Survey contractors map quarries, pipelines and farmland too large for a multirotor. They need a fixed-wing unmanned aeroplane that two people can carry in a van, put together beside a mown grass or gravel strip, and fly all morning. The contractor's own workshop fits the camera, changes it between jobs and does the repairs, so the equipment must be reachable without cutting or unbonding anything. Flights are in dry weather.

The usual camera weighs 2.8 kg and runs on 7.4 V. Its body is 116 mm wide, 122 mm long and 78 mm high. The lens is 78 mm across and reaches 88 mm down. Four M4 holes, 92 by 100 mm apart, hold it. It must look straight down and be protected from stones.

The maker is a small aircraft workshop with the usual wood, plastics, composites, sheet and machining equipment. It buys mouldings, castings, printed parts, springs, coatings and electronics from outside.

| Need | Target or limit |
|---|---|
| Volume | 40 a year |
| Payload, camera included | 6 kg |
| Take-off mass | 35 kg at most |
| Cruise and endurance | 100 km/h for 3 h |
| Touchdown speed | 70 km/h at most |
| Flight load | 3.8 g |
| Landing | 2.1 m/s sink, also with one side first |
| Span; length | 4.6 m; 3.2 m at most |
| Longest packed piece | 2.1 m |
| Stopping the propeller | by a switch outside, and by radio |
| Build cost without camera | €12,000 at most |

# The design

At 35 kg the aircraft weighs 343 N, so 3.8 g asks 1.3 kN of the wing. A landing at 2.1 m/s brings ½ × 35 × 2.1² = 77 J. These two cases size most of the structure.

**Three hours in the air**

I assume a lift-to-drag ratio of 8. Drag is then 43 N, which at 27.8 m/s is 1.2 kW, or about 2 kW at the shaft with a propeller efficiency of 0.6. Three hours take 6 kWh. Batteries at 0.2 kWh/kg would weigh 30 kg, so electric drive is out. A two-stroke at 0.6 kg/kWh burns 3.6 kg. I take a 7 litre tank (52 N, or 5.3 kg) for reserve, and a 70 cc flat twin of 5 kW, whose surplus gives the climb.

An engine in the nose would blow oil and exhaust over the camera's window, so it goes behind the pod and pushes. Its 584 mm propeller turns between booms 800 mm apart, with 89 mm from blade tip to tube. At 7,500 rpm, 5 kW is 6.4 N m, which the propeller can take directly, without a gearbox.

The wing has about 1.45 m². With flaps and a lift coefficient of 1.4 it stalls at √(2 × 343 / (1.225 × 1.45 × 1.4)) = 16.6 m/s, or 60 km/h. The length limit leaves room for a tail arm of 1.5 m, which gives the 200 mm stabiliser a tail volume of about 0.55.

**Splitting the wing for the van**

Two half wings would each be 2.09 m long. Even with a loose joiner that barely meets the limit, and the booms would hang on separate halves. I make three parts: a 980 mm centre that carries pod and booms, and two outer panels. A panel with joiner and tip is 1.85 m long. The tail's loads never cross the panel joints.

At 3.8 g a panel lifts about 470 N, centred 0.71 m out. Ignoring the panel's own weight, that is 333 N m in the joiner. A 31.75 × 2 mm tube has a section modulus of 1,309 mm³, so it sees 254 MPa, and I choose 7075. Beyond the joiner a tapered 7075 channel takes over at about 180 MPa. In the centre a 25.4 × 44.45 mm box replaces the channel, because the booms also twist it.

**Skins at forty a year**

Injection tools for a 1.5 m shell can't be paid off at this volume. Laminated sandwich would be lighter, but each skin costs hours of lay-up. The price decides for vacuum-formed ABS, 2 mm on the pod and 1 mm on the wings, over one tool each. Thin ABS buckles, so spruce stringers and foam pads on the spar part it into strips. Ribs and frames are birch plywood, laser-cut, with most of the heavy ribs routed. Fins, cowls and tips are sculpted and hollow, so they are sintered in nylon without tools. Control surfaces are bevelled cedar strips.

**The pod**

From the nose aft come two flight packs, the camera on four rubber dampers over an acrylic window, the electronics, the tank under the wing, and the engine. One hatch opens the payload bay, and the nose bay is reached from there through a window in the frame between them. The tank sits close to the centre of mass, so the balance hardly moves as it empties. Spruce longerons thread the frames together. Two aluminium rails carry the wing on four flanged posts.

**Landing on one wheel**

Belly landings would save the gear's mass but grind the window, so it gets wheels. One 7075 bow crosses under the belly. Its stiffness is about 25 N/mm at each wheel, so a level landing peaks near 1.5 kN a wheel and 60 mm of travel. The lever from wheel to bearer is 270 mm and the root is 64 × 9.53 mm: 1,500 × 270 / 969 = 418 MPa. The propeller tip is 149 mm up at rest and 453 mm behind the axles, so at full travel it stays clear only up to about 10° nose-up. That limits the flare.

On one wheel I reckon with 1.38 kN. The bearers are 160 mm apart, so the near one takes 1.38 × 430 / 160 = 3.7 kN. Two 7075 bars carry this to the gear frame and the firewall, and uprights in the gear frame lead it on to the wing rails.

The main axles stand 141 to 170 mm behind the centre of mass, which leaves 42 to 51 N on the nose wheel. Its spring starts at 44 N and reaches about 340 N after 30 mm, followed by a rubber bumper. A guide pin passes the steering torque while the leg slides.

**Moving surfaces**

An aileron of 0.068 m² and 90 mm chord, with a hinge coefficient of 0.2, needs 473 × 0.068 × 0.09 × 0.2 = 0.6 N m at cruise. A standard servo gives 1.0 N m continuously and 2.9 at stall. The elevator and rudders need less, and the flaps about as much at landing speed. The nose wheel needs roughly 51 N × 0.8 × 15 mm = 0.6 N m. One servo type therefore serves all nine places, with 25 mm arms driving levers of 25 mm. Pin hinges, ball links and bearings are stock.

**Heat, fuel and stopping**

The engine hangs on four 129 mm standoffs, with rubber on both sides of its plate and a through stud that keeps it if the rubber fails. A stainless sheet covers the plywood firewall. Two ducts bring air to shrouds round the cylinders.

The ignition has its own pack. Its current passes an outside switch and a transistor in series, and the autopilot must actively hold the transistor on. A switch, a command, a dead autopilot or a broken lead each stop the engine.

The leads of the wing and tail servos part at keyed plugs under the centre wing, in the panel roots, in the boom sockets and in one fin. The panel and boom sockets float in rubber, so they carry no structural load. A 120 mm loop lets the centre wing lift before it is unplugged. Fuel hose and leads pass the firewall through a bulkhead filter and grommets.

**Putting it together**

Frames, bearers and floors are joined first. Tank and equipment go in, then wing rails, belly shell, nose leg and upper shell. The main gear, engine and cowl follow. In the field the centre wing takes four bolts, each boom two screws, the stabiliser four and each panel two. Cowl and hatch come off by screws in metal inserts, and each wing and tail servo comes out with its own cover.

**Check**

- Volume: not shown. No tool is larger than a forming tool, but the hours per aircraft have to be worked out for 40 a year.
- Mass and payload: probably missed; to be weighed. I budget 26.2 kg with the 2.8 kg camera and an empty tank. A 6 kg payload adds 3.2 kg, about 1 kg of trim lead on the fins, and 3.6 kg of fuel: 34.0 kg, which leaves 1 kg for reserve fuel. But sheet plastic and aluminium are heavier than laminate, and my estimate of the pieces is nearer 30 kg. If that holds, three hours leave about 4 kg of payload and no reserve fuel, and this target is missed. Then 30 + 3.2 + 1 + 3.6 + 1 − 35 = 3.8 kg must come out to keep the reserve, first by sandwich pod shells and wing skins; their saving has to be worked out, and they cost more.
- Cruise and endurance: to be tested; the full tank calculates to over 4 h.
- Touchdown: to be tested; a tenth above the calculated stall is 66 km/h, which leaves little margin.
- 3.8 g: joiner and panel spar, at 254 and 180 MPa, stay below 7075's yield of about 460. The 6061 centre spar sees 555 N m / 2,830 mm³ = 196 MPa at the wing posts, against 240; the booms' twist has to be added. Skins, booms and bonds are to be load-tested. Skins are bonded at 40 °C and are taut only below that.
- Landing: not shown. 418 MPa is close to the yield of about 460, and 1.38 kN on one wheel stores only 38 J. All 77 J there would give 1.96 kN and 546 MPa. One leg's share has to be worked out, and the bow widened if it yields; then it is to be drop-tested.
- Span 4.17 m of 4.6, length 2.86 m of 3.2, longest packed piece 1.85 m of 2.1: met. For two people even 30 kg is 15 kg each.
- Camera: fit met; the plate's holes match and the lens ends 15 mm above the window. It looks straight down through an 80 mm port with a 3 mm window; whether a wide lens is clipped at the corners is to be tested.
- Grass and gravel: to be tested. If the 106 mm wheels bog down or throw stones at window and propeller, it needs larger ones or mudguards.
- Access: met for camera, packs, electronics and engine, through hatch and cowl. Wing and tail servos come out with their covers, but their leads run unbroken to bonded plugs and would have to be cut; each needs a connector at the servo. The autopilot, receivers, radio, air data sensor and regulators each lie under a 10 mm strap through the payload floor, because bonded ones would have to be prised off. The tank is reached with the centre wing off, but it is 190 mm wide and the bonded rails leave 154 mm. Whether it comes out turned on its side is to be tested; if not, it must be narrower.
- Stopping: met on the ground by both means, but missed in flight so far: the propeller may windmill, since it has no brake. Unless flight tests show that compression stops it in a slow glide, it needs a shaft brake, which adds mass. Its torque and mass have to be worked out.
- Cost: not costed; parts and hours have to be priced before release. Formed skins, stock tube and bar, and one servo type serve it; sandwich skins would add to it.

Three more weak spots stay open. The wheels have no brakes, so it could roll into someone when the engine starts. At standstill 5 kW through the 584 mm propeller gives at most (2 × 1.225 × 0.268 × 5,000²)^⅓ = 254 N. Each aircraft therefore needs two wooden chocks, 200 mm long, and 60 mm high so that no wheel climbs them, since the axles are at 53 mm. They stand ahead of the main wheels, each against two 250 mm steel pegs, and one 5 m cord draws both out sideways at idle, once everyone is clear. The pegs stay in the ground, so each pair stands 150 mm apart and 60 mm out of it: wheel and axle reach at most 43 mm to either side and roll out between them. Whether the pegs hold 254 N in loose gravel is to be tested, and the buyer has yet to say whether chocks will do instead of brakes. Hatch and wing saddle are unsealed, so it stays a dry-weather aircraft with drains. Payloads outside 2.8 to 3.5 kg need trim lead.

The model that follows doesn't yet have the lighter skins, a shaft brake, servo connectors or the wheel chocks and pegs. The weight holds up its release, and so do the tests above, one of which decides on the brake.

design.py (build123d, millimetres) builds the pieces and their assembly, and ends with product, the parts list, where each made piece names the folder of its shop programs. Its other words: bodies: what moves as one, the first standing still; joins: how the copies of a body hold; joints: a tree, each at 0 in the pose drawn; stops: copies that meet at the end of a range; loops: pins that close a linkage; couples: gears, screws, belts and cables; rolls: how it runs on the floor; springs: their two ends; cables: drawn only; order: each copy with the way it comes from, and how far; show: about six seconds of the product at work; along: threaded on before the wire is fixed; carries: the load of its use; yearly: how many are made in a year; spec: the ratings, loads, sizes and flows of such a product; drives: what moves each axis; tools: tool points with their payload; balances: it walks, flies, swims or balances. Part 1 of 6:

FILE: design.py
"""Twin-boom pusher survey aircraft. x runs to the port wing, y aft from the nose, z up from the ground."""

import math
from bisect import bisect
from functools import cache

from build123d import *


# ---------------------------------------------------------------- sizes

GLUE = 0.1  # bond line between cut pieces
BED = 0.15  # bond line under a formed skin
NOSE_BED = 0.05  # the nose frame wedges in the tapering pod, and a fillet of glue fills the gap behind its edge
SEAT = 0.05  # room for a formed skin's thickness to stray where it is bolted down
RIM = 0.09  # a half shell ends this far from its parting plane
SKIRT = 8  # a forming tool runs on this far below the parting
PLY_LIGHT, PLY, PLY_FIREWALL, PLY_HEAVY, PLY_BEAM = 4, 6, 9, 12, 18  # birch plywood
BEND_RADIUS = 2  # inside, on thin sheet
TAP_PILOT, WOOD_PILOT, TAP_CLEAR = 2.3, 2.0, 3.2  # holes for 2.9 tapping screws
CLEAR = {3: 3.4, 4: 4.5, 5: 5.5, 6: 6.6, 8: 8.4}
PITCH = {3: 0.5, 4: 0.7, 5: 0.8, 6: 1.0, 8: 1.25}

# Pod. Hatch and wing saddle have no seals, so it flies in dry weather; what gets in drains from the belly.
# Rows: y, half width, height above the seam, depth below it, fullness above, fullness below.
POD = [
    (0, 0, 0, 0, 2, 2),
    (30, 43, 70, 40, 2, 2.1),
    (80, 71, 122, 63, 2.1, 2.2),
    (170, 102, 184, 86, 2.2, 2.3),
    (300, 127, 228, 99, 2.3, 2.5),
    (430, 139, 236, 104, 2.45, 2.65),
    (630, 146, 226, 106, 2.75, 2.8),
    (830, 149, 220, 108, 3.2, 2.9),
    (1035, 149, 236, 110, 3.9, 3),
    (1250, 147, 266, 108, 3.9, 3),
    (1460, 143, 261, 97, 4.3, 3),
    (1620, 143, 242, 56, 5.2, 3),
    (1780, 143, 222, 12, 6, 3),
]
CHINE = 305  # height of the seam between the shells
LEAN = 0.055  # both shells lean in from the seam
WALL = 2
POD_END = 1452
HATCH_FRONT, HATCH_AFT, HATCH_SILL = 445, 950, 390
HATCH_CORNER, HATCH_KNEE, HATCH_SWEEP, HATCH_SWEEP_Y = 110, 40, 240, 740  # front, rear and aft radius, and where the last begins
HATCH_GAP = 0.6
STRIP_START, STRIP_WIDTH, STRIP_THICK, STRIP_LAP, STRIP_TURN = 512, 24, 1.6, 15, 58
STRIP_SCREW_Y, STRIP_SCREW_DROP = 640, 7.5
HATCH_INSERT_HOLE, STAB_INSERT_HOLE, INSERT_HEAD = 4, 5, (7, 1)  # for heat-set inserts M3 and M4, and the head of a flanged one
WINDOW_Z, WINDOW_SLOPE, WINDOW_LENGTH, WINDOW_BROW, WINDOW_THICK = 329, 25, 143, (127, 170), 1  # brow: where the top edge crosses the middle, and its radius
PEEP_Y, PEEP_HALF, PEEP_CORNER = (10, 70), (13, 50), 12  # opening under the nose window: front and back, and its half width at each
SADDLE_GAP = 0.8
SWITCH_AT, SWITCH_BEZEL, SWITCH_D = (480, 384), (32, 34), 20
CHARGE_AT, WHIP_AT, WHIP_D, WHIP_L = (660, 350), (880, 203), 6, 70  # charge socket and aerial, starboard; the master switch faces the ignition's
PITOT_AT, PITOT_D = (560, 345), 10  # pitot-static probe, starboard
PROBE, STATIC_HOLES, AIR_NIPPLES = (5, 40, 90), (1, 40), (3, 5, 8)  # the probe's size, stand-off and reach; its static holes' size and distance from the tip; size, pitch and length
CHOKE_AT, CHOKE_D, CHOKE_GUIDE, CHOKE_KNOB, CHOKE_STROKE = (1360, 400), 12, 30, (18, 12, 6), 20  # starboard, well ahead of the propeller; the knob's size, height and stem
FILLER_AT, FILLER_D = (900, 360), 12  # starboard
VENT_AT, VENT_D = (0, 925), 6
DRAIN_Y, DRAIN_D = (895, 1100, 1428), 4  # near the lowest places of the payload bay, the tank bay and the gear bay
CAMERA_Y, PORT_D, PORT_THICK = 560, 80, 3  # belly window
STRUT_HOLE = 25
COWL_GAP, COWL_WALL, COWL_END = 0.6, 1.6, 1772
COWL_RAKE, COWL_RAKE_Z = 29, 495  # the open end slopes forward below this height
# Cooling ducts, from mouths that stand off the pod's side under the wing. Rows: y, inner and outer face, floor, roof, corner
DUCT = [(1470, 144, 184, 380, 448, 12), (1493, 136, 181, 380, 448, 13), (1520, 112, 166, 385, 452, 17), (1548, 81, 138, 398, 461, 22), (1568, 64, 121, 409, 467, 26)]
# The nylon ends in a round spigot, over 30 from shrouds, fins and silencers; a silicone sleeve leads the air on, and gives way when the engine rocks
DUCT_SPIGOT_AT, DUCT_SPIGOT, DUCT_BEAD = (87, 1582), (57, 12), (0.4, 2)  # x and y; size and length; height and width
DUCT_SLEEVE, DUCT_CLIP = (1.5, 44), (0.6, 7)  # wall and length of each
COWL_CLEATS = [(134.5, CHINE), (127.5, 416)]  # face and middle height of the side cleats
COWL_KEEL = 214.5  # face of the bottom cleat
COWL_SEAT = 3
COWL_HOOPS, COWL_RIB = [(1454, 465), (1611, CHINE - 5)], (2, 6)  # station and foot of two hoops; their width and depth, and a bead along the open end
COWL_TAB_AT, COWL_TAB = (1630, 314), (14, 10)  # the halves are screwed together here: width and thickness
BAFFLE_X, BAFFLE_Y, BAFFLE_Z, BAFFLE_T = 42, 1750, 524, 1.21
BAFFLE_HALF, BAFFLE_DROP, BAFFLE_FLANGE = 80, 52, 22

# Skeleton
NOSE_FRAME_Y, FRONT_FRAME_Y, WING_FRAME_Y, GEAR_FRAME_Y = 135, HATCH_FRONT - PLY / 2, HATCH_AFT - PLY / 2, 1290
FIREWALL_Y, FIREWALL_TOP, GEAR_FRAME_TOP, FRAME_BAR = POD_END - PLY_FIREWALL, 484, 482, 444
FRAME_RING, FRAME_UPRIGHT = 24, 24
SEAM_STRIP = (7, 9)  # lies behind the seam and laps both shells: width, height
TONGUE, CHOCK, CHOCK_X = (62, 350), (20, 28, 34), 45  # half width and top of the frames' tongues, against which the tank is chocked
LONGERON, LONGERON_X, DECK = 15, 66, 285
RAIL_X, RAIL_W, RAIL_H, RAIL_TOP, RAIL_ENDS = 85, 15.875, 12.7, -30, (-86, 417.5)
RAIL_HOLES, RAIL_HOLE_ROWS = (8, 16), [(-64, 8), (92, 10), (305, 6)]  # lightening on the neutral axis, clear of posts and frames: size and pitch; a row's first hole and count
FLOORS = {  # front, back, half width, thickness, screws
    "Nose floor": (NOSE_FRAME_Y + PLY, FRONT_FRAME_Y, 80, PLY, (160, 250, 425)),
    "Payload floor": (FRONT_FRAME_Y + PLY, WING_FRAME_Y, 108, PLY_LIGHT, (470, 930)),
    "Tank floor": (WING_FRAME_Y + PLY, GEAR_FRAME_Y, 95, PLY_LIGHT, (968, 1275)),
}
FLOOR_TOP = DECK + PLY_LIGHT
CLEAT_L, CLEAT_W, CLEAT_H, CLEAT_HOLES = 60, 12, 10, 48
GEAR_BEARER, TEE_NUT_D = (19.05, 12.7), 7.5
LOOM_HOLES = {"servo": (-45, 335), "ignition": (40, 335), "fuel": (-22, 398), "choke": (-16, 466)}  # through the firewall
LOOM_D, GROMMET_BORE = 12, 8.5
STEERING_LEAD_X = 26  # where it dives under the payload floor

# Wing: y from the leading edge and z from the chord of the centre wing
WING = Location((0, 1035, 505), (-2, 0, 0))
CHORD, CENTRE_HALF, PANEL_LENGTH, TIP_SETBACK, DROOP = 415, 490, 1530, 148, 2.4
PANEL = WING * Location((CENTRE_HALF + 1.2, 0, 0), (0, DROOP, 0))
SKIN = 1
EDGE = 0.75  # half thickness of every trailing edge
HINGE_Y, HINGE_TOP, HINGE_BOTTOM = 325, 18, -7.5
HINGE_Z = (HINGE_TOP + HINGE_BOTTOM) / 2
TOP_SLOPE, BOTTOM_SLOPE = (HINGE_TOP - EDGE) / (CHORD - HINGE_Y), (-EDGE - HINGE_BOTTOM) / (CHORD - HINGE_Y)
SKIN_LAP, WEB_BACK, WEB_T = 1, 3.5, 10  # skins and rear web end this far ahead of a hinge line
# Poles of the section at the root and at the tip, from the leading edge; both run out into the same two planes.
TOP_POLES = [(0, 0), (1, 17), (52, 45), (150, 47), (235, None)], [(0, 0), (0.7, 11), (28, 28), (78, 30), (125, None)]
BOTTOM_POLES = [(0, 0), (0.8, -12), (32, -24), (95, None), (150, None)], [(0, 0), (0.6, -8), (20, -16), (60, None), (95, None)]
# Tip rows: x beyond the panel, leading edge set back, trailing edge set forward, thickness factor, rise at the trailing edge
TIP_ROWS = [(0, 0, 0, 1, 0), (16, 1, 0, 0.98, 1), (32, 3, 2, 0.92, 3), (46, 9, 6, 0.78, 6), (57, 22, 14, 0.56, 9), (63, 44, 26, 0.32, 11), (65, 70, 44, 0.12, 12)]
TIP_GAP, TIP_WALL = 0.3, 1.5
SPAR_Y, SPAR_SWEEP, SPAR_ENDS = 150, 85, (2, PANEL_LENGTH + 1.5)
SPAR_DEPTH, SPAR_Z = (46, 28), (9.5, 6.9)  # at the root and at the tip
CENTRE_SPAR = (25.4, 44.45, 2, 4)  # a box, because it takes the booms' twist: width, depth, wall, corner
OUTER_SPAR = (1.52, 6.5, 18)  # a channel: sheet, inside radius, flange
TELESCOPE_WALL = 1.4  # of drawn tube that takes the next size under it
JOINER_D, JOINER_WALL, JOINER_IN, JOINER_OUT, JOINER_AT = 31.75, 2, 250, 252, (126, 4)
JOINER_NOSE, TUBE_MOUTH = (1.2, 6), 0.8  # lead-ins: the joiner's taper, deep and long, and the chamfer in a sleeve or socket
SLEEVE_D, SLEEVE_WALL, SLEEVE_LENGTH, SLEEVE_BACK = 34.925, 1.5, 254, 2
PIN_D, PIN_IN, PIN_OUT, PIN_AT = 10, 22, PLY_HEAVY, [(43, 8), (285, 7)]
DOWEL, DOWEL_SUNK = (3, 24), 8  # crosses a locating pin inside the root rib, which sets the pin's depth and turn
LOCK_X, LOCK_DEPTH = CENTRE_HALF - PLY_HEAVY / 2, 27
# The screws that lock the panels and hold the stabiliser are drawn to 1.5 N m on bonded metal sleeves, so that neither skin nor wood is clamped
SCREW_SLEEVE, SCREW_FLANGE, LOCK_SLEEVE_L, PIN_FLAT = (7, 4.3), (11, 1), 14, 4  # size and bore; size and thickness; a lock's sleeve stands on a flat this far from its pin's axis
PIN_FLAT_PAST = SCREW_SLEEVE[0] / 2 + 0.5
LOOM_AT, PLUG_D, PLUG_BODY, PLUG_NOSE = (215, 6), 16, 18, (11, 8)
PLUG_FLAT, FLOAT_MOUNT = 1.5, (22, 12)  # a flat keys each plug and socket; the socket floats in a rubber ring, so that it carries none of its joint's load
SLEEVE_RIB_X = 240
RIB_RIM = 9
# Stringers and pads on the spar part each skin into strips that don't buckle at 3.8 g. The skins are bonded at 40 C, so that they are taut below it
STRINGER, STRINGER_LENGTHS, STRINGER_ISLAND = (4, 8), {"Stringer": 1513, "Short stringer": 1078}, 6.5
STRINGERS = [("Stringer", 1, (105, 204)), ("Short stringer", 1, (213, 260)), ("Stringer", 1, (261, 284)), ("Stringer", -1, (79, 198)), ("Short stringer", -1, (243, 243))]  # skin, y at root and tip
SPAR_PAD, SPAR_PAD_LENGTHS = (10, 5), {"Spar pad": 170, "Short spar pad": 68}  # rigid foam
PAD_Y = OUTER_SPAR[2] - SPAR_PAD[0] / 2
NOSE_STRIP, NOSE_STRIP_X = 6, 150  # depth of the strips behind the leading edges' seams, and where the centre wing's begins
TIP_BLOCK, TIP_SCREW_PITCH, TIP_BOSS = (17, 92, 10), 75, 4  # under a tip's two screws
TIP_SCREWS = Location((PLY / 2 + GLUE + TIP_BLOCK[0] / 2 - TIP_GAP, 228, 23.4), (3.5, 0, 0))  # on the tip, midway between their seats
POST_Y, POST_D, POST_FLANGE, POST_COLLAR_D, POST_ACCESS = (70, 285), 10, (18, 2.5), 15.875, 14
BEAM_LOOM = (5, 16)  # height and size of the looms' hole, on a centre beam's neutral axis
BEAM_SEATS, BEAM_NOTCH, BEAM_FRONT = (-5, 19), 26, 55  # a centre beam is clamped between these flats, and ends just ahead of its front post
BEAM_BOSS_AT, BEAM_BOSS = (175, 8), (85, 35)  # it swells to an ellipse round the spar's window, up into the hump and down into the pod
BEAM_SLOT_Y, BEAM_SLOT = 185, (PLY_BEAM + 1, 130, 4)  # for that, in the lower skin: width, length, corner
POST_TOP = BEAM_SEATS[1] + POST_FLANGE[1]
RISER_X, RISER_D, RISER_FLANGE, RISER_BODY, RISER_PLUG = 36, 25, (32, 2), 8, 18  # the looms plug into the centre wing here
AERIAL_W, AERIAL_H, AERIAL_ENDS, AERIAL_TURN = 14, 6, (1040, 1446), 42

# Control surfaces: length, chord, top and bottom at the hinge, trailing edge's height, nose bevels, hinges, horn
SURFACE_L, FLAP_X, AILERON_X = 758, 383, 1146
WING_WEDGE = (CHORD - HINGE_Y, HINGE_TOP - HINGE_Z, HINGE_BOTTOM - HINGE_Z, -HINGE_Z)
TAIL_WEDGE = (60, 8.1, -8.1, 0)
RUDDER_FOOT, RUDDER_TOP, RUDDER_HORN_Z = -60, 272, 52
RUDDER_MID = (RUDDER_FOOT + RUDDER_TOP) / 2
SURFACES = {
    "flap": (SURFACE_L, WING_WEDGE, (4, 32), (-330, -120, 120, 330), 0),
    "aileron": (SURFACE_L, WING_WEDGE, (22, 17), (-330, -120, 120, 330), 0),
    "elevator": (894, TAIL_WEDGE, (22, 22), (-370, -130, 130, 370), 0),
    "rudder": (RUDDER_TOP - RUDDER_FOOT, TAIL_WEDGE, (27, 27), (-138, 0, 138), RUDDER_MID - RUDDER_HORN_Z),
}
NOSE_FLAT = (0.5, 1.5)  # behind the hinge line, half height
HINGE_D, HINGE_REACH, HINGE_HOLE, KNUCKLE_HOLE, KNUCKLE_DEPTH = 4.8, 24, 4.9, 8, 3
HORN_T, HORN_BOSS, HORN_TANG, HORN_ROOT, HORN_SLOT = 3.04, 4.5, (6, 24, 29), (12, 16), 3.175

# Standard servo, 40 x 20 x 37, lug holes 48 x 10, and its M3 linkage
SERVO_L, SERVO_W, SERVO_H, SERVO_OFFSET = 40, 20, 37, 10
LUG_DROP, LUG_T, LUG_L, LUG_HOLES = 10, 2.5, 54, (48, 10)
NUT_PLATE = (19, 7, 3.04)
ARM, ARM_TOP, ARM_T, LINK, BALL_W = 25, 6, 3, 55, 7
ROD_BACK, ROD_THREAD, LINK_SHANK = 9, 13, 17
COVER, COVER_T, COVER_SCREW_X, COVER_CASE_X, COVER_AXIS = (80, 64), 2, 34, 12, 10.2
COVER_OPENING, COVER_RIB, COVER_POST = (54, 60, 4), (48, 1.8, 10), 11
COVER_ARM_X = COVER_CASE_X + ARM_TOP - ARM_T / 2
BESIDE_COVER = [s * (COVER_SCREW_X + CLEAT_W / 2 + GLUE + PLY_LIGHT / 2) - COVER_ARM_X for s in (-1, 1)]  # from a horn to the ribs that carry its servo's cleats

# Ribs of an outer panel: middle, thickness
RIBS = {
    "Root rib": (PLY_HEAVY / 2, PLY_HEAVY), "Joiner rib": (244, PLY_HEAVY),
    "Flap rib": (FLAP_X + BESIDE_COVER[0], PLY_LIGHT), "Second flap rib": (FLAP_X + BESIDE_COVER[1], PLY_LIGHT),
    "Middle rib": (635, PLY_LIGHT), "Second middle rib": (860, PLY_LIGHT),
    "Aileron rib": (AILERON_X + BESIDE_COVER[0], PLY_LIGHT), "Second aileron rib": (AILERON_X + BESIDE_COVER[1], PLY_LIGHT),
    "Outer rib": (1350, PLY_LIGHT), "Tip rib": (PANEL_LENGTH, PLY),
}

# Booms and tail, in the wing's frame
BOOM_X, BOOM_D, BOOM_WALL, BOOM_ENDS = 400, 41.275, 1.2, (262, 1512)
SOCKET_D, SOCKET_FRONT, SOCKET_LOOM_D = 44.45, 179, 16
BULGE_NOSE = 75
CHEEK_T, CHEEK_FRONT, CHEEK_LOOM_D = 3.04, 144.5, 18
# Two screws from below draw each boom down on its socket's floor, by tapped rings that are bonded inside it
BOOM_SCREW_Y, BOOM_RING, SADDLE_WASHER = (278, 400), (28, 10), (12, 2.5)  # a ring's bore and length; a washer's size and thickness
BOOM_NOSE, BOOM_NOSE_D, SPIGOT_SCREW_Y = 8, 34, BOOM_ENDS[1] - 25  # the cone that leads a boom in; the screw that clocks its fin
TAIL = WING * Location((0, 0, BOOM_D / 2 + TELESCOPE_WALL - SOCKET_D / 2 + 0.02))
TAIL_HALF, TAIL_FLAT_END, TAIL_KNEE = 12, 32, 20  # half thickness; the flat sides and the knee end this far ahead of the hinge
TAIL_SLOPE = 0.15
RUDDER_Y = 1720
# Fin rows: z, leading edge, end of the nose curve, thickness factor, slope of the section
FIN_ROWS = [(-88, 1545, 1595, 0.25, 0.1), (-82, 1534, 1595, 0.7, 0.1), (-66, 1528, 1595, 1, 0.05), (-20, 1516, 1595, 1, 0), (292, 1625, 1666, 1, 0)]
FIN_WALL, FIN_RIBS, FIN_HEAD, FIN_BULGE_END, FIN_SPIGOT = 1.2, (130, 200), 266, 1706, 80
FIN_WEB, FIN_BORE, FIN_SOLE = 7, 35, (-81, 1535, 1595, 0.67, 0.1)  # the last is the lowest row of the hollow
FIN_BALLAST = [(1615, -44), (1665, -44)]  # y and z of the inserts for trim weights on a fin's inner face
STAB = TAIL * Location((0, 1612, 295))
STAB_HALF, STAB_NOSE, ELEVATOR_Y = 450, 42, 140
STAB_SPAR_Y, STAB_SPAR_T, STAB_RIB_X, STAB_SCREW_Y, STAB_LOOM_Y, STAB_LOOM_D = 34, 8, 200, (54, 94), 74, 8
STAB_TIP_ROWS = [(0, 0, 0, 1), (13, 1, 0, 0.96), (25, 3, 2, 0.8), (33, 9, 6, 0.52), (37, 22, 16, 0.15)]
STAB_TIP_PLUG = 10
TAIL_PLUG_BODY, TAIL_PLUG_NOSE, TAIL_SOCKET_BODY = 7, (5, 6), 14

# Landing gear
WHEEL_D, TYRE_W, NOSE_Y, MAIN_Y, TRACK = 106, 34, 197, 1347, 700
AXLE_Z = WHEEL_D / 2
HUB_SEAT, HUB_FLANGE, HUB_W, HUB_BOSS, HUB_DISH, HUB_HOLES = 54, 60, 28, 22, 48, (6, 8, 36)  # holes: count, size, circle
WHEEL_BEARING, STRUT_BEARING = (8, 22, 7, 12.5), (20, 32, 7, 23.8)  # 608 and 6804
INBOARD_BEARING = (10, 22, 6, 13.8)  # 6900, on the thick step of a main wheel's stub axle
STUB_FLANGE, STUB_SHOULDER, STUB_SHANK, STUB_THREADS = (19.05, 5), 13, 8, {8: 14, 6: 10.5}  # hexagon and its height; the shank's length in the bow; size and length
COLLAR_D, COLLAR_BORE, COLLAR_L = 12, 8.1, 10
FORK_HALF, FORK_T, FORK_SCREW_Y, FORK_BOSS = HUB_BOSS / 2 + COLLAR_L, 3.04, (-41, -23), 9
CROWN_Z, CROWN_H, CROWN_FRONT, CROWN_NECK, CROWN_HALF = 112, 18, -48, -15, 11
BUMPER = (22, 5)  # squeezes to half its height beyond the stroke
STROKE, FORK_THREAD, CROSS_BOLT_HOLE = 30, 11, 4.1
STOP_SLEEVE, STOP_SLEEVE_HOLE = (7.938, 0.9), 8.2
GUIDE_Y, GUIDE_D, GUIDE_L, GUIDE_LUG = -32, 8, 70, 9
GUIDE_SLOT = 1  # the pin has this much room fore and aft in the yoke, so that it takes no drag
GUIDE_SEAT, GUIDE_BORE = GUIDE_D - 0.03, GUIDE_D + 0.06  # the bought dowel pin is pressed into the one and slides in the other
STRUT_FOOT = CROWN_Z + CROWN_H + BUMPER[1] + STROKE
STRUT_D, STRUT_BORE, STRUT_TOP, STRUT_CAP, STRUT_REAM, YOKE_H, YOKE_R = 22, 16, 353, 7, 94, 20, 14
SLIDER_D, SLIDER_TOP, SLIDER_SPIGOT, SLIDER_PLAY, SLIDER_THREAD = 14, 260, 12, 0.09, 18  # the play leaves room for the hard anodising, and for the yoke's press over the lower bush
SLIDE_BUSH_L = 12  # one lined bush at each end of the reamed bore
SPRING_WIRE, SPRING_D, SPRING_COILS, SPRING_FREE = 2.4, 14.8, 18, 90.5  # 44 to 340 N
SPRING_FITTED = STRUT_TOP - STRUT_CAP - SLIDER_TOP
HOUSING_Z, HOUSING_D, HOUSING_BORE, HOUSING_FLANGE, HOUSING_PCD = (236, 298), 40, 28, (63, 6), 52
CLAMP_RING_T = 1.21
STRUT_PLATE_Z, STRUT_PLATE_BACK, STRUT_PLATE_WALL = (238, 250), 238, 4  # ties the housing's lower end to the belly
TILLER_T, TILLER_BOSS, TILLER_R, TILLER_EARS, TILLER_SCREW_X, TILLER_SLIT = 8, (23.5, 1), 15, (24, 7), -18.5, 2.381
BOW_T, BOW_TOP, BOW_R, BOW_ANGLE, BOW_STRAIGHT, BOW_KNEE = 9.53, 222, 220, 60, 10, 86
BOW_FOOT, BOW_ROOT, BOW_BOLTS, RECESS_PLAY, RECESS_DRAFT = 36, 64, (80, 77), 2, 17
BOW_EAR, BOW_EAR_HOLE = (51, 56, 26), 11.5  # the bolts pass through ears and leave the spring whole: reach from its middle, width at the base and at the tip
# The bow rocks by 2.5 degrees between a rubber pad under each bearer and cushions round its bolts' sleeves, and rises 5 at the ends of the belly's recess
BOW_PAD, BOW_CUSHION, BOW_GAP = 8, (25, 6), 7.7  # the pad's free thickness; a cushion's size and free thickness; the room over the bow
RECESS_TOP = BOW_TOP + BOW_GAP
BEARER_Z = RECESS_TOP + WALL + GLUE
BOW_X = TRACK / 2 - FORK_HALF
BOW_FLAT = BOW_X - BOW_R * math.sin(math.radians(BOW_ANGLE)) - BOW_STRAIGHT * math.cos(math.radians(BOW_ANGLE)) - BOW_KNEE * (1 - math.sin(math.radians(BOW_ANGLE)))
BOW_Y = MAIN_Y - BOW_FOOT / 2 + BOW_ROOT / 2
BOW_HOLES = [(i * BOW_BOLTS[0], BOW_Y + j * BOW_BOLTS[1] / 2) for i in (1, -1) for j in (1, -1)]

# Power plant
THRUST_Z, PROP_D, PROP_PITCH, PROP_HUB, PROP_ANGLE, PROP_PCD, PROP_PILOT = 441, 584, 254, (50, 22), 32, 29, 10
SHIELD_T = 0.38
STANDOFF_D, STANDOFF_L, STANDOFF_THREAD, MOUNT_AT = 14.287, 129, 16, (42, 27)
# At each standoff two rubber cushions grip the engine's plate between two washers on a stud, which keep the engine if the rubber fails
ISOLATOR, ISOLATOR_SPIGOT, ISOLATOR_SQUEEZE, STUD_IN = (20, 10), 13, 1, 14.5  # a cushion's size and fitted height
CRUSH_SLEEVE = (10, 6.2, 0.2)  # size, bore and edge; its M6 bolt is drawn to 9 N m, which puts 210 MPa on sleeve and washer, both of 7075
LOAD_WASHER = (26, 3.04)  # backs a cushion, or spreads a standoff's moment over the firewall
MOUNT_HOLES = [(i * MOUNT_AT[0], j * MOUNT_AT[1]) for i in (1, -1) for j in (1, -1)]
ENGINE_Y, ENGINE_LENGTH, ENGINE_NOSE, CYLINDER_Y = POD_END + SHIELD_T + 2 * LOAD_WASHER[1] + STANDOFF_L + ISOLATOR[1], 191, 170, {1: 64, -1: 78}
BUTTERFLY_Y, LEVER_DROP, SILENCER_X, SILENCER_DROP, SILENCER_H = -25, 46, 68, 40, 52
MOUNT_PLATE, CRANKCASE_D, CYLINDER_D, HEAD_X, CAP_X, CARBURETTOR_D, FUEL_INLET, HALL_Y = 5, 68, 66, 104, 116, 34, (-28, -40), 150
SILENCER_BOLTS, PROP_PLATE = 40, (44, 4)
STARTER_CONE, PROP_COUNTERBORE = (24, 22, 16), 9.525  # for the cup of a hand-held starter: size and height of its tip, and its hollow
CHOKE_Y, CHOKE_ARM, CHOKE_TURN, CHOKE_STOP_Y = -36, 17.5, 70, -66  # the choke's shaft and lever, and the stop for its cable's sheath
CHOKE_X, CHOKE_Z = LOOM_HOLES["choke"][0], LOOM_HOLES["choke"][1] - THRUST_Z
SHROUD_T, SHROUD_GAP, SHROUD_LENGTH, SHROUD_LEGS, SHROUD_SLOT, SHROUD_SCREWS = 0.91, 3, 82, (66, 23), (36, 19), 34  # legs over and under the fins
SHROUD_Y = sum(CYLINDER_Y.values()) / 2
IGNITION_MODULE, IGNITION_AT, IGNITION_LUG = (42, 74, 26), (84, 337), (12, 2)  # behind the shield, away from the tank
PROP_BLADE = [(16, 34, 19), (45, 37, 15), (90, 48, 10.5), (150, 54, 7.5), (210, 47, 5), (260, 34, 3.2), (PROP_D / 2, 22, 1.8)]  # radius, chord, thickness
BRACKET_T, BRACKET_HALF, BRACKET_DROP, BRACKET_RELIEF = 1.52, 20, (36, 12), 3  # a channel; its cheeks' depth at the firewall and at the end
BRACKET_FOOT, BRACKET_SCREWS, BACKING_PLATE = 35, (29, 21, 16), (14, 30, 3.04)  # reach of the feet; x, drop and pitch of their screws
BRACKET_Z = THRUST_Z - LEVER_DROP - ARM_TOP - LUG_DROP
THROTTLE_SERVO_Y = ENGINE_Y + BUTTERFLY_Y - LINK

# Equipment
TANK, TANK_Y, STRAP_W, STRAP_T = (190, 280, 145), (WING_FRAME_Y + PLY + GEAR_FRAME_Y) / 2, 20, 1.5
PACK, PACK_Y, IGNITION_PACK, IGNITION_PACK_AT = (46, 138, 48), 372, (44, 76, 22), (-30, 662)
PACK_STRAP_Y, PACK_STOP_Y = 36, PACK_Y - (PACK[1] + CLEAT_W) / 2 - GLUE  # the two straps from the packs' middle, and the cleat ahead of them
DAMPER, DAMPER_AT, CAMERA_PLATE, CAMERA_PLATE_T, CAMERA_BOLTS, LENS_HOLE = (15, 14, 12), (88, 55), (200, 134), 2.28, (46, 50), 88
CAMERA, LENS, CAMERA_Z = (116, 122, 78), (78, 88), FLOOR_TOP + DAMPER[1]
FILTER = (18, 30)
TANK_PORTS_Z, TANK_PORT_X, NIPPLE = 405, 10, (5, 12)
PILOT_CAMERA_Y, PILOT_CAMERA_Z, PILOT_CAMERA_BOLT = 80, 380, 9
STALK, STALK_PLATE, STALK_FLANGE, STALK_SCREW_X, STALK_HOLE = (30, 1.6), 5, (62, 3), 25, 37  # holds that camera close behind the window, and draws out aft with it
# Balance: the centre of mass belongs between y = 1177 and 1206, and lies there with a payload of 2.8 to 3.5 kg, tank full or empty. Each kg less takes 0.6 kg of lead
# on the nose frame's tee nuts, and each kg more 0.4 kg on the fins' inserts. As drawn it needs none.
NOSE_BALLAST = [(52, 356), (-52, 356)]
VOLTS, BOARD_T, SPACER_H = 7.4, 2, 6
POWER_BOARD, POWER_BOARD_Y, POWER_BOARD_HOLES = (144, 76), 735, 64
STOP_BOARD, STOP_BOARD_Y, STOP_BOARD_HOLES = (44, 64), 662, 54
SERVO_PLUGS = ["starboard aileron", "starboard flap", "starboard rudder", "elevator", "throttle", "steering", "port rudder", "port flap", "port aileron"]
POWER_PLUGS = {"pack 1": (48, -28), "pack 2": (-48, -28), "regulator 1": (20, -30), "regulator 2": (-20, -30), "camera": (0, -30), "autopilot": (0, 13),
               **{name: (13 * k - 52, 31) for k, name in enumerate(SERVO_PLUGS)}}
STOP_PLUGS = {"pack": (-14, -18), "switch": (14, -18), "signal": (14, 18), "ignition": (-14, 18)}
PLUG_H, PIN_PITCH, XT60_PITCH = 11, 3.96, 7.2  # JST VH and XT60
REGULATOR, REGULATOR_AT = (22, 28, 10), (38, 792)
UNITS = {  # place on the floor and size
    "Autopilot": ((0, 855), (46, 96, 34)),
    "Satellite receiver": ((72, 892), (54, 54, 15)),
    "Control receiver": ((72, 820), (28, 48, 14)),
    "Data radio": ((-72, 870), (40, 70, 20)),
    "Air data sensor": ((-71, 802), (26, 26, 12)),  # here its strap clears the longeron and still lies against both its sides
}
STRAPPED = {**UNITS, "Regulator": (REGULATOR_AT, REGULATOR)}  # each has its own strap, so that it comes out without unbonding
UNIT_STRAP_W, UNIT_STRAP_SLOT = 10, 3
UNIT_STRAP_Y = {"Satellite receiver": 8, "Control receiver": -8, "Data radio": -10, "Air data sensor": -7}  # from a unit's middle, clear of its leads
SENSOR_NIPPLES_Y = 4  # from the air data sensor's middle, clear of its strap

UP = (Align.CENTER, Align.CENTER, Align.MIN)
DOWN = (Align.CENTER, Align.CENTER, Align.MAX)
X, Y, Z = Vector(1, 0, 0), Vector(0, 1, 0), Vector(0, 0, 1)


# ---------------------------------------------------------------- geometry shared by the pieces

def sin(degrees):
    return math.sin(math.radians(degrees))


def cos(degrees):
    return math.cos(math.radians(degrees))


def tan(degrees):
    return math.tan(math.radians(degrees))


def frame(origin, z=Z, x=None):
    """A place with its z along a direction, and its x as near to another as it can be."""
    z = Vector(z).normalized()
    x = Vector(x) if x is not None else X if abs(z.X) < 0.9 else Y
    return Location(Plane(origin, x - z * x.dot(z), z))


def point(place, *at):
    return (place * Location(Vector(*at))).position


def heading(place, way):
    return point(place, way) - place.position


def rod(place, d, start, end):
    """A cylinder along the z of a place."""
    return Solid.make_cylinder(d / 2, end - start).moved(place * Location((0, 0, start)))


def block(x, y, z):
    """A box between two values on each axis."""
    return Solid.make_box(x[1] - x[0], y[1] - y[0], z[1] - z[0], Plane((x[0], y[0], z[0])))


def curve(points):
    return Edge.make_spline(list(points), parameters=list(range(len(points))))


def closed(*runs):
    """A closed wire of curves (lists of points) and corners (points), joined by straight lines."""
    runs = [run if isinstance(run, list) else [run] for run in runs]
    edges = []
    for run, following in zip(runs, runs[1:] + runs[:1]):
        if len(run) > 1:
            edges.append(curve(run))
        if (run[-1] - following[0]).length > 1e-6:
            edges.append(Edge.make_line(run[-1], following[0]))
    return Wire(edges)


def prism(wire, way):
    return Solid.extrude(Face(wire), way)


def turned(profile):
    """A solid of revolution about z from corners (radius, z)."""
    return Solid.revolve(Face(closed(*(Vector(r, 0, z) for r, z in profile))), 360, Axis.Z)


def drilled(place, d, depth):
    """A blind hole that runs down the z of a place, with the drill's point."""
    return turned([(0, 1), (d / 2, 1), (d / 2, -depth), (0, -depth - d / 2 / tan(59))]).moved(place)


def tapped(place, d, depth):
    """A blind thread, and the core hole that runs on three pitches under it."""
    return [rod(place, d, -depth, 1), drilled(place, d - PITCH[d], depth + 3 * PITCH[d])]


def keyed(d):
    """A circle with a flat on its +x side."""
    with BuildSketch() as outline:
        Circle(d / 2)
        with Locations((d / 2 - PLUG_FLAT, 0)):
            Rectangle(d, d, align=(Align.MIN, Align.CENTER), mode=Mode.SUBTRACT)
        fillet([v for v in outline.vertices() if abs(v.Y) > 1], d / 4)
    return outline.face()


def keyed_rod(d, start, end):
    return Solid.extrude(keyed(d), Z * (end - start)).translate(Z * start)


def bezier(poles, t):
    while len(poles) > 1:
        poles = [a + (b - a) * t for a, b in zip(poles, poles[1:])]
    return poles[0]


def inset_curve(poles, inset, side, count=12):
    """Points of a section's upper (side 1) or lower curve, moved inward along its normal."""
    rates = [b - a for a, b in zip(poles, poles[1:])]
    ways = [bezier(rates, k / count).normalized() for k in range(count + 1)]
    return [bezier(poles, k / count) + Vector(0, way.Z, -way.Y) * side * inset for k, way in enumerate(ways)]


def height_at(points, y):
    k = min(max(bisect([p.Y for p in points], y), 1), len(points) - 1)
    a, b = points[k - 1], points[k]
    return a.Z + (b.Z - a.Z) * (y - a.Y) / (b.Y - a.Y)


def flat(points):
    """Points of a wing section, laid into a sketch."""
    return [Vector(p.Y, p.Z) for p in points]


# ---------------------------------------------------------------- the pod's surface

POD_KNOTS = [math.sqrt(row[0]) for row in POD]


@cache
def pod_slopes(k):
    lo, hi = max(k - 1, 0), min(k + 1, len(POD) - 1)
    rates = [[(b - a) / (POD_KNOTS[j + 1] - POD_KNOTS[j]) for a, b in zip(POD[j][1:], POD[j + 1][1:])] for j in range(lo, hi)]
    weights = [POD_KNOTS[j + 1] - POD_KNOTS[j] for j in range(lo, hi)][::-1]
    return [sum(w * rate[i] for w, rate in zip(weights, rates)) / sum(weights) for i in range(5)]


def pod_row(y):
    """The row at any station, on smooth curves that close the nose like a paraboloid."""
    s = math.sqrt(max(y, 1e-4))
    k = min(bisect(POD_KNOTS, s), len(POD) - 1) - 1
    h = POD_KNOTS[k + 1] - POD_KNOTS[k]
    t = (s - POD_KNOTS[k]) / h
    return [(1 + 2 * t) * (1 - t) ** 2 * a + t * (1 - t) ** 2 * h * p + t * t * (3 - 2 * t) * b + t * t * (t - 1) * h * q
            for a, b, p, q in zip(POD[k][1:], POD[k + 1][1:], pod_slopes(k), pod_slopes(k + 1))]


def pod_point(y, turn, side):
    """A point on the outside: turn runs from 0 at the port seam to 180 at the starboard seam, over the top (side 1) or under the belly."""
    wide, high, deep, above, below = pod_row(y)
    high, n = (high, above) if side > 0 else (deep, below)
    r = (abs(cos(turn)) ** n + abs(sin(turn)) ** n) ** (-1 / n)
    z = high * sin(turn) * r
    return Vector((wide - LEAN * z) * cos(turn) * r, y, CHINE + side * z)


def pod_normal(y, turn, side):
    here = pod_point(y, turn, side)
    return (pod_point(y + 0.01, turn, side) - here).cross(pod_point(y, turn + 0.01, side) - here).normalized() * side


def pod_wall(y, z):
    """The place on the port side at y and z, with its z along the outward normal and its y aft."""
    side = 1 if z >= CHINE else -1
    _, high, deep, above, below = pod_row(y)
    rise, n = (abs(z - CHINE) / high, above) if side > 0 else (abs(z - CHINE) / deep, below)
    turn = math.degrees(math.atan2(rise, (1 - rise ** n) ** (1 / n)))
    normal = pod_normal(y, turn, side)
    return frame(pod_point(y, turn, side), normal, Y.cross(normal))


def pod_arch(y, side, inset, count=24):
    """The half section at y of the surface that lies inset inside the pod."""
    points = []
    for k in range(count + 1):
        turn, station = 180 * k / count, y - inset * (y < 10)
        for _ in range(5):
            normal = pod_normal(station, turn, side)
            station = max(y + inset * normal.Y, 0.01)
        p = pod_point(station, turn, side) - normal * inset
        points.append(Vector(p.X, y, p.Z if 0 < k < count else CHINE))
    return points


@cache
def pod_body(side, inset, front, back, skirt=0):
    """Half of the pod between two stations, inset from its outside; a skirt carries it on past the seam."""
    nose = [inset + 0.3 + 170 * (k / 10) ** 2 for k in range(10)] * (front == 0)
    front = front or 170
    count, wires = math.ceil((back - front) / 33), []
    for y in nose + [front + (back - front) * k / count for k in range(count + 1)]:
        arch = pod_arch(y, side, inset)
        feet = [arch[-1] + Vector(-LEAN, 0, -side) * skirt, arch[0] + Vector(LEAN, 0, -side) * skirt] if skirt else []
        wires.append(closed(arch, *feet))
    return Solid.make_loft(wires)


def pod_section(y, inset):
    """The whole section at y, as a face for a sketch."""
    upper, lower = ([Vector(p.X, p.Z) for p in pod_arch(y, side, inset)] for side in (1, -1))
    return Face(closed(upper, [upper[-1], *lower[-2:0:-1], upper[0]]))


def beyond_seam(side):
    """All that lies on the other side of a shell's rim."""
    return block((-200, 200), (-50, 1900), sorted((CHINE + side * RIM, CHINE - side * 50)))


def hatch_outline(grow):
    """The hatch from the side, carried on above the pod."""
    front, aft, sill = HATCH_FRONT - grow, HATCH_AFT + grow, HATCH_SILL - grow
    corner, sweep = HATCH_CORNER + grow, HATCH_SWEEP + grow
    knee = (aft, sill + sweep - math.sqrt(sweep ** 2 - (aft - HATCH_SWEEP_Y) ** 2))
    with BuildSketch() as outline:
        with BuildLine():
            Polyline(knee, (aft, 600), (front, 600), (front, sill + corner))
            RadiusArc((front, sill + corner), (front + corner, sill), -corner)
            Line((front + corner, sill), (HATCH_SWEEP_Y, sill))
            RadiusArc((HATCH_SWEEP_Y, sill), knee, -sweep)
        make_face()
        fillet(outline.vertices().sort_by_distance(knee)[0], HATCH_KNEE + grow)
    return outline.face().moved(Location(Plane.YZ))


def hatch_opening(grow):
    return Solid.extrude(hatch_outline(grow), X * 400).translate(X * -200)


def saddle_line():
    """The top edge of the pod's sides under the wing."""
    nose, _ = wing_curve(0, -1, -SADDLE_GAP)
    tail = Vector(0, CHORD + 10, wing_plane(CHORD + 10, -1, -SADDLE_GAP))
    return [point(WING, p) for p in nose], point(WING, tail)


def bow_recess(grow):
    """The channel across the belly in which the main bow lies."""
    half, top = BOW_EAR[0] + RECESS_PLAY + grow * tan(45 - RECESS_DRAFT / 2), RECESS_TOP + SEAT + grow
    corners = [Vector(-200, BOW_Y + s * (half + drop * tan(RECESS_DRAFT)), top - drop) for s, drop in ((1, 0), (-1, 0), (-1, 50), (1, 50))]
    channel = prism(closed(*corners), X * 400)
    return channel.fillet(2 + grow, channel.edges().filter_by(Axis.X).group_by(Axis.Z)[-1])


# ---------------------------------------------------------------- wing and tail sections

def wing_plane(y, side, inset=0):
    """Height of the flat rear part of the upper (side 1) or lower surface."""
    slope = TOP_SLOPE if side > 0 else BOTTOM_SLOPE
    return side * (EDGE + slope * (CHORD - y) - inset * math.hypot(1, slope))


def wing_curve(x, side, inset, count=12):
    """The curved part of the section x along the outer panel, and the point where its flat part meets the hinge line."""
    share, ends = x / PANEL_LENGTH, []
    for nose, poles in zip((0, TIP_SETBACK), TOP_POLES if side > 0 else BOTTOM_POLES):
        ends.append([Vector(x, nose + y, wing_plane(nose + y, side) if z is None else z) for y, z in poles])
        if side > 0:
            ends[-1].append(Vector(x, HINGE_Y - 20, wing_plane(HINGE_Y - 20, side)))
    _, *rest = inset_curve([a + (b - a) * share for a, b in zip(*ends)], inset, side, count)
    return [Vector(x, TIP_SETBACK * share + inset, 0), *rest], Vector(x, HINGE_Y, wing_plane(HINGE_Y, side, inset))


def wing_height(x, y, side, inset=0):
    points, hinge = wing_curve(x, side, inset, 60)
    return height_at(points + [hinge], y)


def wing_half(x, side, inset, back, skirt=0, at=None):
    """Half a section, closed along the chord or by a skirt beyond it."""
    points, _ = wing_curve(x, side, inset)
    points = [Vector(x if at is None else at, p.Y, p.Z) for p in points]
    tail = Vector(points[0].X, back, wing_plane(back, side, inset))
    foot = Vector(tail.X, back + (abs(tail.Z) + skirt) * 0.1 * bool(skirt), -side * skirt)
    return closed(points, tail, foot, *([points[0] + Vector(0, -0.1, -side) * skirt] if skirt else []))


@cache
def panel_body(side, inset=0, more=0):
    """Half of the outer panel ahead of its hinge line; with more, the tool that it is formed on."""
    return Solid.make_loft([wing_half(x, side, inset, HINGE_Y - SKIN_LAP + more, SKIRT * bool(more)) for x in (-more, PANEL_LENGTH + more)], ruled=True)


def boom_bulge(inset, more):
    """The fairing round a boom's socket, about the y axis."""
    r = SOCKET_D / 2 + BED + SKIN - inset
    nose = [Vector(r * sin(a), SOCKET_FRONT - (BULGE_NOSE - inset) * cos(a)) for a in range(0, 91, 15)]
    return Solid.revolve(Face(closed(nose, Vector(r, CHORD + more), Vector(0, CHORD + more))), 360, Axis.Y)


@cache
def centre_body(side, inset, more):
    """Half of the centre wing, with the boom fairings and the pod's hump, a little larger than its skin."""
    with BuildPart() as body:
        add(prism(wing_half(0, side, inset, CHORD + more, SKIRT, -CENTRE_HALF - more), X * 2 * (CENTRE_HALF + more)))
        add([boom_bulge(inset, more - 1).rotate(Axis.Y, side * 90).translate(X * s * BOOM_X) for s in (1, -1)])
        if side > 0:
            hump = pod_body(1, inset, WING.position.Y - 3 * more, WING.position.Y + CHORD + 3 * more).moved(WING.inverse())
            add(hump & block((-200, 200), (-more, CHORD + more - 2), (1 - SKIRT, 200)))
    return body.part


def rib_outline(x, inset, back):
    upper, lower = (flat(wing_curve(x, side, inset)[0]) for side in (1, -1))
    return Face(closed(upper, Vector(back, wing_plane(back, 1, inset)), Vector(back, wing_plane(back, -1, inset)), lower[::-1]))


def tail_curve(nose, shoulder, hinge, inset, back):
    """The upper half of a fin's or the stabiliser's section: nose, flat side, knee and the run to the back."""
    length, knee = shoulder - nose, hinge - TAIL_KNEE
    bend = (hinge - TAIL_FLAT_END + knee) / 2
    front = [Vector(0, nose, 0), Vector(0, nose, 0.55 * TAIL_HALF), Vector(0, nose + 0.4 * length, TAIL_HALF), Vector(0, shoulder, TAIL_HALF)]
    rear = [Vector(0, hinge - TAIL_FLAT_END, TAIL_HALF), Vector(0, bend, TAIL_HALF), Vector(0, knee, tail_plane(knee, hinge))]
    return inset_curve(front, inset, 1, 8), inset_curve(rear, inset, 1, 3), [Vector(0, back, tail_plane(back, hinge, inset))]


def tail_plane(y, hinge, inset=0):
    return TAIL_HALF - TAIL_SLOPE * (y - hinge + (TAIL_FLAT_END + TAIL_KNEE) / 2) - inset * math.hypot(1, TAIL_SLOPE)


def both_sides(runs, move):
    """A closed section from its upper half, each point moved to its place."""
    return closed(*([move(p.Y, p.Z) for p in run] for run in runs), *([move(p.Y, -p.Z) for p in run[::-1]] for run in runs[::-1]))


@cache
def stab_body(inset=0, more=0):
    """The upper half of the stabiliser ahead of its hinge line; with more, the tool that it is formed on."""
    runs = tail_curve(0, STAB_NOSE, ELEVATOR_Y, inset, ELEVATOR_Y - SKIN_LAP + more)
    feet = [Vector(0, runs[-1][0].Y + 2, -SKIRT), Vector(0, inset - 1, -SKIRT)] if more else [Vector(0, runs[-1][0].Y, 0)]
    return prism(closed(*runs, *feet), X * 2 * (STAB_HALF + more)).translate(X * -(STAB_HALF + more))


def fin_body(rows, inset, back):
    return Solid.make_loft([both_sides(tail_curve(nose, shoulder, RUDDER_Y, inset, back), lambda y, x: Vector(x * thick, y, z + slope * (y - nose)))
                            for z, nose, shoulder, thick, slope in rows], ruled=True)


# ---------------------------------------------------------------- places that several pieces share

def cover_place(hinge, depth, output):
    """A servo cover ahead of a hinge. The hinge's place has x along it, y aft and z into the skin, and lies depth inside the skin; the servo's output is at its front (-1) or aft end."""
    ahead = math.sqrt(LINK ** 2 - (depth - COVER_AXIS) ** 2)
    return hinge * Location((-COVER_ARM_X, -ahead - output * SERVO_OFFSET, -depth))


BOTTOM_TILT = math.degrees(math.atan(BOTTOM_SLOPE))
WING_COVERS = {name: cover_place(Location((x, HINGE_Y, HINGE_Z), (BOTTOM_TILT, 0, 0)), (HINGE_Z - HINGE_BOTTOM) * cos(BOTTOM_TILT), -1)
               for name, x in (("flap", FLAP_X), ("aileron", AILERON_X))}
ELEVATOR_COVER = cover_place(Location((0, ELEVATOR_Y, 0)), TAIL_HALF, 1)
RUDDER_COVER = cover_place(frame((0, RUDDER_Y, RUDDER_HORN_Z), X, -Z), TAIL_HALF, 1)
COVER_SCREWS = [(i * COVER_SCREW_X, j * CLEAT_HOLES / 2) for i in (1, -1) for j in (1, -1)]
LUG_SCREWS = [(SERVO_OFFSET + i * LUG_HOLES[0] / 2, j * LUG_HOLES[1] / 2) for i in (1, -1) for j in (1, -1)]
NOSE_WINDOW = Location((0, 0, WINDOW_Z), (WINDOW_SLOPE, 0, 0))
STEERING_SERVO = frame((0, NOSE_Y + LINK, DECK + PLY + LUG_DROP), Z, Y)
THROTTLE_SERVO = frame((0, THROTTLE_SERVO_Y, BRACKET_Z + LUG_DROP), Z, -Y)
IN_CENTRE = WING.inverse() * PANEL  # the outer panel, seen from the centre wing
RIB = Location(Plane.YZ)  # a rib's sketch stands across the span


def mirrored(place, side=-1, axis="y"):
    """The starboard place of a piece that is symmetric about its own plane across that axis."""
    if side > 0:
        return place
    origin, x, z = (Vector(-v.X, v.Y, v.Z) for v in (place.position, heading(place, X), heading(place, Z)))
    return frame(origin, -z if axis == "z" else z, -x if axis == "x" else x)


def along_joiner(at, x):
    """Where a line along the outer panel's span crosses the station x of the centre wing."""
    start, way = point(IN_CENTRE, 0, *at), heading(IN_CENTRE, X)
    return start + way * ((x - start.X) / way.X)


@cache
def lock_place(k):
    """Where the screw that locks a locating pin enters the centre wing's upper skin, square to it."""
    pin = along_joiner(PIN_AT[k], LOCK_X)
    top = min((Vector(LOCK_X, p.Y, p.Z) for p in wing_curve(0, 1, 0, 600)[0]), key=lambda p: (p - pin).length)
    return frame(top, top - pin)


def lock_foot(k):
    """The foot of a lock's sleeve, on the flat of its pin."""
    return frame(along_joiner(PIN_AT[k], LOCK_X), heading(lock_place(k), Z)) * Location((0, 0, PIN_FLAT))


def pin_place(k):
    """A locating pin in the outer panel: z along the span, x toward the head of its locking screw."""
    return frame((0, *PIN_AT[k]), X, heading(IN_CENTRE.inverse() * lock_place(k), Z))


PIN_DOWEL = frame((0, 0, PLY_HEAVY / 2), X)


def riser_place():
    """The port socket for the looms, under the centre wing, with its z outward."""
    return frame((RISER_X, LOOM_AT[0], wing_plane(LOOM_AT[0], -1, -2 * BED)), (0, BOTTOM_SLOPE, -1))


def boom_screws(r):
    """The places under a boom's socket, r from its axis, with their z downward."""
    return [frame((BOOM_X, y, -r), -Z) for y in BOOM_SCREW_Y]

@cache
def stringer_place(side, ys):
    """The root of a stringer's outer face: x along it, z out through its skin."""
    ends = [Vector(x, y, wing_height(x, y, side, SKIN + BED)) for x, y in zip((0, PANEL_LENGTH), ys)]
    middle, way = (ends[0] + ends[1]) / 2, ends[1] - ends[0]
    rise = wing_height(middle.X, middle.Y + 2, side, SKIN + BED) - wing_height(middle.X, middle.Y - 2, side, SKIN + BED)
    return frame(ends[0] + way * ((PLY_HEAVY + 0.5) / PANEL_LENGTH), way.cross(Vector(0, 4, rise)) * side, way)


def seam_edge(y):
    """How far out the seam strip reaches at a station."""
    return pod_arch(y, 1, WALL + BED, 2)[0].X - LEAN * SEAM_STRIP[1] / 2


def strip_cleat():
    return pod_wall(STRIP_SCREW_Y, HATCH_SILL - STRIP_SCREW_DROP)


def cowl_cleats():
    """The cleats behind the firewall, each with its z outward from the face that the cowl is screwed to."""
    y = POD_END + CLEAT_W / 2
    return [frame((s * x, y, z), X * s, Y) for x, z in COWL_CLEATS for s in (1, -1)] + [frame((0, y, COWL_KEEL), -Z, Y)]


def cleat_holes(place):
    return [place * Location((0, s * CLEAT_HOLES / 2, 0)) for s in (1, -1)]


def spar_window(x0, x1):
    """Front, back, bottom and top of the room that the outer spar needs in a rib."""
    share = x0 / PANEL_LENGTH
    depth, mid = (a + (b - a) * share for a, b in (SPAR_DEPTH, SPAR_Z))
    return SPAR_Y + SPAR_SWEEP * share, SPAR_Y + SPAR_SWEEP * x1 / PANEL_LENGTH + OUTER_SPAR[2] + 4, mid - depth / 2, mid + depth / 2


def surface_section(kind):
    _, (chord, top, bottom, edge), bevels, _, _ = SURFACES[kind]
    back, half = NOSE_FLAT
    corners = []
    for side, high, bevel in ((1, top, bevels[0]), (-1, -bottom, bevels[1])):
        slope = (high - side * edge - EDGE) / chord
        y = (back + (high - half) * tan(bevel)) / (1 + slope * tan(bevel))
        corners += [(back, side * half), (y, side * (high - slope * y)), (chord, edge + side * EDGE)][::side]
    return corners


def surface_tilt(kind):
    """The slope of a control surface's upper face, to which its horn's slot is square."""
    chord, top, _, edge = SURFACES[kind][1]
    return math.degrees(math.atan((top - edge - EDGE) / chord))


def horn_place(kind, hand=1):
    """The horn's eye on a control surface: x aft along the horn's tang, y into the surface."""
    lean, tilt = BOTTOM_TILT * (SURFACES[kind][1] is WING_WEDGE), surface_tilt(kind)
    return frame((hand * SURFACES[kind][4], ARM * sin(lean), -ARM * cos(lean)), X, (0, cos(tilt), -sin(tilt)))


# ---------------------------------------------------------------- pod: shells and covers

def pod_half(side):
    return pod_body(side, 0, 0, POD_END + 20) - block((-200, 200), (POD_END, POD_END + 50), (0, 700))


@cache
def upper_wall():
    with BuildPart() as wall:
        add(pod_half(1))
        add(pod_body(1, WALL, 0, POD_END + 20, SKIRT), mode=Mode.SUBTRACT)
        add(beyond_seam(1), mode=Mode.SUBTRACT)
    return wall.part


def side_holes():
    """The holes in the upper shell's sides: place, size."""
    screws = [(mirrored(at, s), TAP_CLEAR) for at in cleat_holes(strip_cleat()) for s in (1, -1)]
    starboard_side = [(SWITCH_AT, SWITCH_D), (CHARGE_AT, SWITCH_D), (PITOT_AT, PITOT_D + GLUE), (FILLER_AT, FILLER_D + GLUE), (CHOKE_AT, CHOKE_D + GLUE)]
    return [(pod_wall(*SWITCH_AT), SWITCH_D), *((mirrored(pod_wall(*at)), d) for at, d in starboard_side), *screws]


def peephole():
    """The opening under the nose window, seen from above; the window laps it all round."""
    with BuildSketch() as outline:
        Polygon(*((s * PEEP_HALF[k], PEEP_Y[k]) for s, k in ((1, 0), (1, 1), (-1, 1), (-1, 0))), align=None)
        fillet(outline.vertices(), PEEP_CORNER)
    return outline.face()


def make_upper_shell():
    nose, tail = saddle_line()
    saddle = closed(nose, tail, Vector(0, tail.Y, 650), Vector(0, nose[0].Y, 650))
    with BuildPart() as shell:
        add(upper_wall())
        add(hatch_opening(0), mode=Mode.SUBTRACT)
        add(prism(saddle, X * 400).translate(X * -200), mode=Mode.SUBTRACT)
        add(Solid.extrude(peephole(), Z * 140).translate(Z * (CHINE + 10)), mode=Mode.SUBTRACT)
        add([rod(at, d, -8, 4) for at, d in side_holes()], mode=Mode.SUBTRACT)
    return shell.part


def make_hatch():
    with BuildPart() as hatch:
        add(upper_wall())
        add(hatch_opening(-HATCH_GAP), mode=Mode.INTERSECT)
    return hatch.part


def belly_room():
    return pod_body(-1, WALL, 0, POD_END + 20, SKIRT) - bow_recess(WALL)


def belly_holes():
    return [((0, NOSE_Y), STRUT_HOLE), (VENT_AT, VENT_D + GLUE), *(((0, y), DRAIN_D) for y in DRAIN_Y), *((at, CRUSH_SLEEVE[0] + 0.5) for at in BOW_HOLES)]


def make_belly_shell():
    with BuildPart() as shell:
        add(pod_half(-1))
        add(bow_recess(0), mode=Mode.SUBTRACT)
        flanks = [face for face in shell.faces().filter_by(GeomType.PLANE) if abs(face.center().Y - BOW_Y) < BOW_ROOT and face.center().Z < RECESS_TOP - 1]
        chamfer([face.edges().sort_by(Axis.Z)[0] for face in flanks], 0.9)
        add(belly_room(), mode=Mode.SUBTRACT)
        add(beyond_seam(-1), mode=Mode.SUBTRACT)
        with BuildSketch(Plane.XY.offset(CHINE - 20)):
            for at, d in belly_holes() + [((0, CAMERA_Y), PORT_D)]:
                with Locations(at):
                    Circle(d / 2)
        extrude(amount=-120, mode=Mode.SUBTRACT)
        add(rod(mirrored(pod_wall(*WHIP_AT)), WHIP_D + GLUE, -8, 4), mode=Mode.SUBTRACT)
    return shell.part


def nose_body(inset):
    """The nose, seen from the window's lower edge."""
    return pod_body(1, inset, 0, 400).moved(NOSE_WINDOW.inverse())


def make_nose_window():
    with BuildPart() as window:
        add(nose_body(-BED - WINDOW_THICK) & block((-150, 150), (-20, WINDOW_LENGTH), (0, 150)))
        add(nose_body(-BED), mode=Mode.SUBTRACT)
        add(rod(Location((0, sum(WINDOW_BROW))), 2 * WINDOW_BROW[1], -1, 150), mode=Mode.SUBTRACT)
    return window.part


def make_belly_window():
    with BuildPart() as window:
        Cylinder(PORT_D / 2 - BED, PORT_THICK, align=UP)
    return window.part


STRIP = Location((0, HATCH_SWEEP_Y, HATCH_SILL), (-28, 0, 0))  # a strip's own frame lies askew, as it stands in the printer


def hatch_strip():
    """The port strip that is bonded to the hatch's edge and laps the shell."""
    straight, arc = HATCH_SWEEP_Y - STRIP_START, math.radians(STRIP_TURN) * HATCH_SWEEP
    wires = []
    for k in range(25):
        run = (straight + arc) * k / 24 - straight
        turn = math.degrees(max(run, 0) / HATCH_SWEEP)
        seam = pod_wall(HATCH_SWEEP_Y + min(run, 0) + HATCH_SWEEP * sin(turn), HATCH_SILL + HATCH_SWEEP * (1 - cos(turn)))
        out, along = heading(seam, Z), Vector(0, cos(turn), sin(turn))
        across = out.cross(along - X * (out.dot(along) / out.X)).normalized()
        spots = [seam.position + across * (STRIP_WIDTH * j / 2 - STRIP_LAP) for j in range(3)]
        spots = [p + out * (pod_wall(p.Y, p.Z).position - p).dot(out) for p in spots]
        wires.append(closed([p + out * BED for p in spots], [p + out * (BED + STRIP_THICK) for p in spots[::-1]]))
    with BuildPart() as strip:
        add(Solid.make_loft(wires).moved(STRIP.inverse()))
        add([rod(STRIP.inverse() * at, TAP_CLEAR, -3, 5) for at in cleat_holes(strip_cleat())], mode=Mode.SUBTRACT)
    return strip.part


def starboard(port):
    with BuildPart() as other:
        mirror(port, Plane.YZ)
    return other.part


@cache
def make_port_hatch_strip():
    return hatch_strip()


def make_starboard_hatch_strip():
    return starboard(make_port_hatch_strip())


DUCT_END = frame((*DUCT_SPIGOT_AT, THRUST_Z), Y, Z)


def duct(inset):
    """The port cooling duct up to its spigot; with an inset, its passage, which runs on past both ends."""
    wires = []
    for k, (y, inner, outer, floor_z, roof, corner) in enumerate(DUCT):
        with BuildSketch(Plane(((inner + outer) / 2, y - 0.2 * inset * (k == 0), (floor_z + roof) / 2), X, -Y)) as section:
            RectangleRounded(outer - inner - 2 * inset, roof - floor_z - 2 * inset, corner - inset)
        wires.append(section.sketch.face().outer_wire())
    end = Plane(point(DUCT_END, 0, 0, 1 + 0.2 * inset), X, -Y)
    return Solid.make_loft([*wires, Wire.make_circle(DUCT_SPIGOT[0] / 2 - 0.5 - inset, end)])


def duct_spigot():
    r, length, (bead, wide) = DUCT_SPIGOT[0] / 2, DUCT_SPIGOT[1], DUCT_BEAD
    bore = r - COWL_WALL
    return turned([(bore, 0), (r, 0), (r, length - wide), (r + bead, length - wide + bead), (r - bead, length), (bore, length)]).moved(DUCT_END)


def cowl_tabs():
    """The faces of the lower cowl's tabs, each with its z outward and its x down."""
    return [mirrored(pod_wall(*COWL_TAB_AT) * Location((0, 0, -COWL_SEAT - 0.5)), s) for s in (1, -1)]
